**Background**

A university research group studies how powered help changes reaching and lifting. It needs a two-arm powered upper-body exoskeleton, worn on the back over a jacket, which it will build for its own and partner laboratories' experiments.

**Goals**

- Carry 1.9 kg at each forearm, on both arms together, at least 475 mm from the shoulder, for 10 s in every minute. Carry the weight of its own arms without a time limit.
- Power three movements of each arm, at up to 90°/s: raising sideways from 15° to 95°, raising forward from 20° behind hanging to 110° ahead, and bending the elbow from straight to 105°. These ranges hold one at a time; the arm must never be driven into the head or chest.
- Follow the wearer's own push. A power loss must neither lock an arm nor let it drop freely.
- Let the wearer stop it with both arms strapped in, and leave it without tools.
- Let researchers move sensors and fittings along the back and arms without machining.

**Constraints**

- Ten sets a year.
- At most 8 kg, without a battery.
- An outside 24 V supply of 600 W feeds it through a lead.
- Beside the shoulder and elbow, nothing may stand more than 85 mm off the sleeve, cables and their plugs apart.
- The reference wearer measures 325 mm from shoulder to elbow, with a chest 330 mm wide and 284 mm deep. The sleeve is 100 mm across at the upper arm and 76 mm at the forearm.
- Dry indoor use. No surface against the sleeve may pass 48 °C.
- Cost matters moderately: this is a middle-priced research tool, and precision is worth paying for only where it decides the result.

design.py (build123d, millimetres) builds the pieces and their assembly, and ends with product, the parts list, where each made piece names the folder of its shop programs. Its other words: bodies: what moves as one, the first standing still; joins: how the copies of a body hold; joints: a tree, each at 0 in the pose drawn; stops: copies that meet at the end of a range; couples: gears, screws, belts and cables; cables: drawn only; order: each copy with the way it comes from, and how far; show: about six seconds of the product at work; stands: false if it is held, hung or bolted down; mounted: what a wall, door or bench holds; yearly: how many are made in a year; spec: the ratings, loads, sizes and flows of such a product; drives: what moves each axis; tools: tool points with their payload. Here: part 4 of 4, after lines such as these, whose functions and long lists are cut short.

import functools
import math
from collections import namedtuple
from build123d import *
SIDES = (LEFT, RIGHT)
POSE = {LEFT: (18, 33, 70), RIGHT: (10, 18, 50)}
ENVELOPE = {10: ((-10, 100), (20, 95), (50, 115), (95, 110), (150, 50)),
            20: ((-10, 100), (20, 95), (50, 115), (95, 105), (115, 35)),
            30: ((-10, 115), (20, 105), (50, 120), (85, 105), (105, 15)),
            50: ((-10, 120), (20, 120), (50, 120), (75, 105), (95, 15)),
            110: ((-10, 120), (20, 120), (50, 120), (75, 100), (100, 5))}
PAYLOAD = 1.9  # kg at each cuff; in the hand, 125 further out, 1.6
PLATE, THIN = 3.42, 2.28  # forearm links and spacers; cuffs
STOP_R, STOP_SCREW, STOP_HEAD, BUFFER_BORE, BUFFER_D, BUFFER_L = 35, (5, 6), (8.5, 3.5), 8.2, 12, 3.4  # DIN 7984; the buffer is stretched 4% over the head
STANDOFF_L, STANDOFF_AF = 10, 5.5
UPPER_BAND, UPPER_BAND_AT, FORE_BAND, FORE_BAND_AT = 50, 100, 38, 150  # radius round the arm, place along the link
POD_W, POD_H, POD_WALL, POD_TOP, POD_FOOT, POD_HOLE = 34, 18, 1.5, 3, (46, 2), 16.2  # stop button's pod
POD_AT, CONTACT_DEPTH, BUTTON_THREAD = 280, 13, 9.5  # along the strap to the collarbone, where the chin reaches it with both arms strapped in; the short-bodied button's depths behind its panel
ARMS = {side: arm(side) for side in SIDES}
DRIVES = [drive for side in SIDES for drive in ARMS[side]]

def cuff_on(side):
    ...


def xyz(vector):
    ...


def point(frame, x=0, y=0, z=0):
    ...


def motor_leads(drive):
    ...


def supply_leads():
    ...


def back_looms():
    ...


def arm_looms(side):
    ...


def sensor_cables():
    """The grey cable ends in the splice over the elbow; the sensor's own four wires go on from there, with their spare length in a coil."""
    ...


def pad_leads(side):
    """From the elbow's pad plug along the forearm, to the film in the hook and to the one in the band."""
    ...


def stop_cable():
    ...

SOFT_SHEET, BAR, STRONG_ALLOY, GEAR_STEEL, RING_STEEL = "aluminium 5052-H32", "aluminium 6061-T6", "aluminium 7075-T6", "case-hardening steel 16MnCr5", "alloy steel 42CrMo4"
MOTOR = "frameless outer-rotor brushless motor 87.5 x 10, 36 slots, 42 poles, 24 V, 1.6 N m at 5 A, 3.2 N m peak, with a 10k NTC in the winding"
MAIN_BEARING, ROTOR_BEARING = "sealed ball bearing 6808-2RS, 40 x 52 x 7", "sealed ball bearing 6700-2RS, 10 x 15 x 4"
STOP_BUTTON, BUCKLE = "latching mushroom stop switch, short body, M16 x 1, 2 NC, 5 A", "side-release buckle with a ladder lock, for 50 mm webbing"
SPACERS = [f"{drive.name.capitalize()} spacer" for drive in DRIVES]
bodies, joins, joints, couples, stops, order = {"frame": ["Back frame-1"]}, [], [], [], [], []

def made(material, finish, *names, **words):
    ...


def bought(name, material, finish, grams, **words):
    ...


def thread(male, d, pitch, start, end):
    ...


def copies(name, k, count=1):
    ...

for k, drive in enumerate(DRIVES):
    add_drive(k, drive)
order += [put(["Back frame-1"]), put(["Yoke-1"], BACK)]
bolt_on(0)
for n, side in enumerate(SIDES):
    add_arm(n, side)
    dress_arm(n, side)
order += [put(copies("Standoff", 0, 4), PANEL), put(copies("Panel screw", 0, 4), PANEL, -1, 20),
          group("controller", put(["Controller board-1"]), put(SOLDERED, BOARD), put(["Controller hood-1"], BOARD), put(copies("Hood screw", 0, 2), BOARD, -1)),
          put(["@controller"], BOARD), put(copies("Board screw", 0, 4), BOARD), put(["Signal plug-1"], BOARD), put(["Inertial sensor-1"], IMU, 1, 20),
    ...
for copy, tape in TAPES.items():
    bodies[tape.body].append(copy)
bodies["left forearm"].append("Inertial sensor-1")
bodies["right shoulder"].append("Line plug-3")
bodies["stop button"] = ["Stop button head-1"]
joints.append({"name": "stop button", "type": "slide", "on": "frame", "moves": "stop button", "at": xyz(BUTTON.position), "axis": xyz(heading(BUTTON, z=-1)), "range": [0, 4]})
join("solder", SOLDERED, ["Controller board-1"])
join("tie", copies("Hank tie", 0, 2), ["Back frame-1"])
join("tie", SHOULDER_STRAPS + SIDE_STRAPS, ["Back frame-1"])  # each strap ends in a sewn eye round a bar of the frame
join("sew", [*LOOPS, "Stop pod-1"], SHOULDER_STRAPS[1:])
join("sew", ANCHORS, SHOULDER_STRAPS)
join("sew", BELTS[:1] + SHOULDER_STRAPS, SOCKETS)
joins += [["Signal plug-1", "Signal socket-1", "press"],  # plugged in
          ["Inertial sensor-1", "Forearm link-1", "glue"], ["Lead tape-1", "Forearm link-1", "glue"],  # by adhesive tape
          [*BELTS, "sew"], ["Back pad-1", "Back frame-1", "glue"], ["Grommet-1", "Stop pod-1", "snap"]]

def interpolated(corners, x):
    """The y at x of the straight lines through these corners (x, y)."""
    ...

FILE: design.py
def allowed(abduction, flexion, elbow):
    """That posture, held inside the envelope."""
    corners = [[interpolated(list(zip(ENVELOPE, values)), abduction) for values in zip(*corner)] for corner in zip(*ENVELOPE.values())]
    flexion = min(flexion, corners[-1][0])
    return abduction, flexion, min(elbow, interpolated(corners, flexion))


def posture(*angles):
    return {drive.name: angle - POSE[side][drive.joint] for side in SIDES for drive, angle in zip(ARMS[side], allowed(*angles))}


product = {
    "name": "Powered upper-body exoskeleton",
    "yearly": 10,  # a laboratory's build, made to order
    "pieces": {
        **made(STRONG_ALLOY, "aluminium", "Back frame", "Yoke", "Shoulder bracket", "Shoulder ring plate", "Arm link", "Elbow ring plate", "Forearm link", *SPACERS, "Output carrier", "Rear carrier"),
        **made(SOFT_SHEET, "aluminium", "Cuff"),
        **made(SOFT_SHEET, "black anodised", "Finger guard"),
        **made(BAR, "black anodised", "Drive housing", "Drive cover", "Drive cap"),
        **made(BAR, "aluminium", "Rotor disc"),
        **made(GEAR_STEEL, "steel", "Sun pinion", "Planet gear"),
        **made(RING_STEEL, "steel", "Ring gear"),
        **made("FR4", "green plastic", "Driver board"),
        **made("FR4", "black plastic", "Controller board"),
        **made("PETG", "white plastic", "Controller hood"),
        **made("PETG", "black plastic", "Stop pod"),
        **made("PA12", "black plastic", "Lead guard", "Press plate", "Band shoe"),
        **made("foam", "black foam", "Back pad", "Cuff pad", "Hook pad", "Band pad", "Disc pad", "Pad frame"),
        **made("fabric", "black fabric", "Left shoulder strap", "Right shoulder strap", "Strap anchor", "Left side strap", "Right side strap", "Left belt", "Right belt", "Upper arm band", "Forearm band"),
        "Motor stator": bought(MOTOR, "laminated silicon steel", "steel", 108),
        "Motor winding": bought(MOTOR, "copper", "copper", 62),
        "Motor rotor": bought(MOTOR, "steel ring with neodymium magnets", "nickel", 80),
        "Output bearing outer ring": bought(MAIN_BEARING, "bearing steel", "steel", 19),
        "Output bearing inner ring": bought(MAIN_BEARING, "bearing steel", "steel", 13),
        "Nose bearing outer ring": {"bought": "BEARING 684"},
        "Nose bearing inner ring": {"bought": "BEARING 684"},
        "Tail bearing outer ring": bought(ROTOR_BEARING, "bearing steel", "steel", 1.2),
        "Tail bearing inner ring": bought(ROTOR_BEARING, "bearing steel", "steel", 0.7),
        "Needle bearing": bought("drawn cup needle bearing HK0408, 4 x 8 x 8", "case-hardened sheet steel", "steel", 1.6),
        "Planet pin": bought("hardened dowel pin 4 m6 x 18, steel, ISO 8734", "hardened steel, 60 HRC", "steel", 1.8),
        "Thrust washer": bought("hardened and ground shim washer 4 x 10 x 0.2", "hardened spring steel", "steel", 0.1),
        "Spring pin": bought("slotted spring pin 4.5 x 8, ISO 8752", "spring steel", "blackened steel", 0.7),
        "Dowel": {"bought": "ISO2338 2x5"},
        "Key pin": {"bought": "ISO2338 2x12"},
        "Code pin": {"bought": "ISO2338 2x6"},
        "Output pin": {"bought": "ISO2338 4x12"},
        "Encoder magnet": {"bought": "MAGNET 6x2.5"},  # magnetised across its diameter
        "Output magnet": bought("sintered neodymium ring magnet 25 x 19 x 2.5, nickel-plated, magnetised across its diameter", "sintered neodymium", "nickel", 3.9),
        # Screws in tapped holes go in with medium threadlocker
        **{name: {"bought": "ISO7380 " + size, "finish": "zinc steel"} for name, size in (("Bolt", "M4x12"), ("Long bolt", "M4x16"), ("Shoulder bolt", "M4x16"), ("Bracket screw", "M4x16"), ("Link screw", "M4x14"),
                                                                                         ("Forearm screw", "M4x14"), ("Panel screw", "M3x10"), ("Board screw", "M3x6"))},
        "Ring screw": {"bought": "ISO4762 M4x10", "finish": "zinc steel"},
        **{name: {"bought": "ISO4762 " + size} for name, size in (("Carrier screw", "M3x12"), ("Cover screw", "M2.5x8"), ("Cap screw", "M2.5x10"))},
        "Stop screw": bought("low-head socket cap screw M5 x 6, DIN 7984, 10.9", "alloy steel", "blackened steel", 2.1, threads=[thread(True, STOP_SCREW[0], 0.8, -STOP_SCREW[1], 0)]),
        "Stop buffer": bought("polyurethane sleeve 12 x 8.2 x 3.4, 90 Shore A", "TPU", "black rubber", 0.2),
        "Lock nut": {"bought": "ISO10511 M4"},
        "Hood screw": {"bought": "TAPPING 2.9x9.5"},
        "Standoff": bought("brass spacer M3 x 10, hexagon 5.5, tapped through", "brass", "brass", 1.8, threads=[thread(False, 3, 0.5, end, STANDOFF_L / 2 + 0.4) for end in (0, STANDOFF_L)]),
        "Power socket": bought("XT30PW board connector, 2 poles, 15 A", "PA6", "yellow plastic", 1),
        "Power plug": bought("XT30U cable plug, 2 poles, 15 A", "PA6", "yellow plastic", 1),
        "Bus socket": bought("JST GH board connector, 4 poles, 1 A", "PA6", "white plastic", 0.2),
        "Bus plug": bought("JST GH cable plug, 4 poles, 1 A", "PA6", "white plastic", 0.2),
        "Pad socket": bought("JST SH board connector, 4 poles, 1 A", "PA6", "white plastic", 0.1),
        "Pad plug": bought("JST SH cable plug, 4 poles, 1 A", "PA6", "white plastic", 0.1),
        "Damping relay": bought("signal relay 10 x 6 x 5.65, 2 changeover contacts of 2 A, 24 V coil of 0.14 W", "PA6", "black plastic", 0.8),
        "Terminal": bought("screw terminal block, 2 poles, 5 mm pitch, 2.5 mm2, 32 A", "PA6", "green plastic", 3),
        "Bus terminal": bought("screw terminal block, 4 poles, 2.54 mm pitch, 0.5 mm2, 6 A", "PA6", "green plastic", 1.2),
        "Fuse holder": bought("in-line holder with a mini blade fuse, 30 A, 32 V", "PVC", "black plastic", 7),
        "Signal socket": bought("JST PHD board connector, 12 poles, 3 A", "PA6", "black plastic", 0.6),
        "Signal plug": bought("JST PHD cable plug, 12 poles, 3 A", "PA6", "black plastic", 0.6),
        "Line plug": bought("locking in-line power connector, 2 poles, 30 A", "PA6", "white plastic", 6),
        "Inertial sensor": bought("inertial sensor module, 9 axes, 5 V, serial", "ABS", "grey plastic", 18),
        "Force pad": bought("force-sensing resistor, 18 mm, 100 N", "PET", "black plastic", 0.3),
        "Stop button body": bought(STOP_BUTTON, "PA6", "black plastic", 5, threads=[thread(True, 16, 1, -BUTTON_THREAD, -0.5)]),
        "Stop button contacts": bought(STOP_BUTTON, "PA6", "grey plastic", 2),
        "Stop button head": bought(STOP_BUTTON, "PA6", "red plastic", 6),
        "Stop button nut": bought(STOP_BUTTON, "PA6", "grey plastic", 1.5, threads=[thread(False, 16, 1, -POD_TOP - 4, -POD_TOP)]),
        "Buckle socket": bought(BUCKLE, "acetal (POM)", "black plastic", 12.2),
        "Buckle plug": bought(BUCKLE, "acetal (POM)", "black plastic", 12.4),
        "Upper arm fastener": bought("sew-on hook-and-loop tape 25 wide, a pair 100 long", "fabric", "black fabric", 1.8),
        "Forearm fastener": bought("sew-on hook-and-loop tape 25 wide, a pair 80 long", "fabric", "black fabric", 1.4),
        "Splice tape": bought("cloth tape 48 mm, wound round the cable", "fabric", "grey fabric", 2),
        "Branch tape": bought("cloth tape 19 mm, wound round a loom's soldered and sleeved branch", "fabric", "black fabric", 1),
        "Arch tape": bought("cloth tape 19 mm, wound round the loom", "fabric", "grey fabric", 0.8),
        "Lead tape": bought("cloth tape 48 mm, wound round the force pads' leads", "fabric", "grey fabric", 2),
        "Hank tie": bought("braided lacing tape, 3.6 wide", "fabric", "black fabric", 0.5),
        "Lead tie": bought("braided lacing tape, 3.6 wide, round a link", "fabric", "black fabric", 0.5),
        "Neck tie": bought("braided lacing tape, 3.6 wide, through a ring plate", "fabric", "black fabric", 0.4),
        "Hank binding": bought("braided lacing tape, 3 wide, two turns", "fabric", "red fabric", 0.8),
        "Cable loop": bought("woven tape, 12 wide", "fabric", "black fabric", 0.3),
        "Relief tie": bought("cable tie 2.5 x 100, nylon, 80 N", "pa66", "black plastic", 0.3, flexible=True),
        "Grommet": bought("rubber grommet for a 5 mm hole, 5 x 3, 1.5 mm panel", "rubber", "black rubber", 0.2),
        "Hank wrap": bought("hook-and-loop cable strap 12 mm", "fabric", "black fabric", 1),
        "Link wrap": bought("hook-and-loop cable strap 20 mm", "fabric", "black fabric", 2),
    },
    "bodies": bodies,
    "joins": joins,
    "joints": joints,
    "stops": stops,
    "couples": couples,
    # 1.6 N m at the motor, 9.23:1, 94% efficient: 13.8 N m. The drivers limit the current to 6.5 A, 18 N m. No holding brake, so that a power loss cannot trap the arm
    # The rating is for lifting, not for holding: it loses 40 W in the winding, and the closed case sheds 8 W at the 48 C that the wearer bears. So the duty is S3 20%
    # (12 s in each minute), or 3 minutes once from cold, and 6 N m without end. From a 44 C case or a 65 C winding the help fades to that over 30 s; it does not trip
    "drives": [{"joint": d.name, "by": copies("Motor stator", k) + copies("Motor rotor", k), "rated": 13.8, "peak": 18, "speed": 90, "brake": False} for k, d in enumerate(DRIVES)],
    "tools": [{"on": f"Cuff-{n + 1}", "at": xyz(point(cuff_on(side), z=THIN + FORE_BAND)), "payload_kg": PAYLOAD} for n, side in enumerate(SIDES)],
    # Rails
    #   a drive at its peak: 6.5 A in 1.6 ohm, hot, and 30 W of work make 98 W, 4.1 A from the rail
    #   24 V, 25 A at most, since the controller caps the six drives' sum at 500 W: from a lithium pack or bench supply at Line plug-1, through the 30 A main fuse, by the 2.5 mm2 pair to Terminal-1 on the controller
    #   24 V, 12.3 A for each arm: soft-start transistors, 16 A relay and 15 A fuse, Terminal-2 (left) and Terminal-3 (right), 1.5 mm2 pair with a branch to each drive's XT30 plug
    #   24 V logic, 0.3 A: ahead of the relays, through a 1 A fuse and the bus cables to every driver, whose encoders and gate drive stay on at a stop
    #   5 V, 0.5 A: the controller's step-down converter, for its logic and the inertial sensor; 3.3 V from a regulator on each board
    # Loads and inputs
    #   each motor: three-phase bridge on its own driver board, 5 A rated and 6.5 A peak, by three 0.5 mm2 leads behind the guard, with two more from the winding's thermistor
    #   each joint's angle: two absolute sensors under the driver board; one faces the rotor's magnet, the other the output's and tells the rotor's turns apart
    #   each driver: CAN at 1 Mbit/s, by the four-core bus cable from the signal plug (left) and the bus terminal (right), with a branch to each bus plug
    #   force pads: two analogue inputs at each elbow's pad socket, by the thin leads along the forearm; the shoulders follow the error between their torque and the arm's weight
    #   inertial sensor: the controller's serial port and 5 V, by the grey cable; the back's own sensor is a chip on the controller
    #   stop button: one contact feeds the relays' coils, the other holds the transistors' gates, by the cable along the right strap; either cuts both arm rails,
    #     and the controller reads back both contacts and both rails
    #   damping: three transistors on each driver short its winding unless the processor holds them off; their gates have a store of their own for 10 s, so a pulled plug
    #     or a blown fuse damps the joint as the stop button does, by 5.5 N m s. An empty arm sinks at 35 degrees a second; the payload at full reach comes on to the wearer,
    #     and would reach 120 on a limp arm. Two relays on each driver, held open by a switch only while the arm's rail is above 18 V and the driver's logic has power, keep the winding shorted when that store has run down
    "cables": [*supply_leads(), *back_looms(), *[c for side in SIDES for c in arm_looms(side) + pad_leads(side)], *sensor_cables(), stop_cable(), *[c for d in DRIVES for c in motor_leads(d)]],
    "order": order,
    "show": [{"move": posture(12, 20, 15), "seconds": 1}, {"move": posture(14, 45, 105), "seconds": 1.2}, {"move": posture(15, 105, 40), "seconds": 1.3},
             {"move": posture(80, 30, 80), "seconds": 1.4}, {"move": dict.fromkeys(posture(0, 0, 0), 0), "seconds": 1.2}],
    "stands": False,
    "mounted": ["Back frame-1"],  # on the wearer's back
    "spec": {"grams": 6000, "volts": 24, "watts": 600,
             "loads": [{"on": cuff, "newtons": round(9.81 * PAYLOAD), "way": [0, 0, -1]} for cuff in copies("Cuff", 0, 2)]},
}
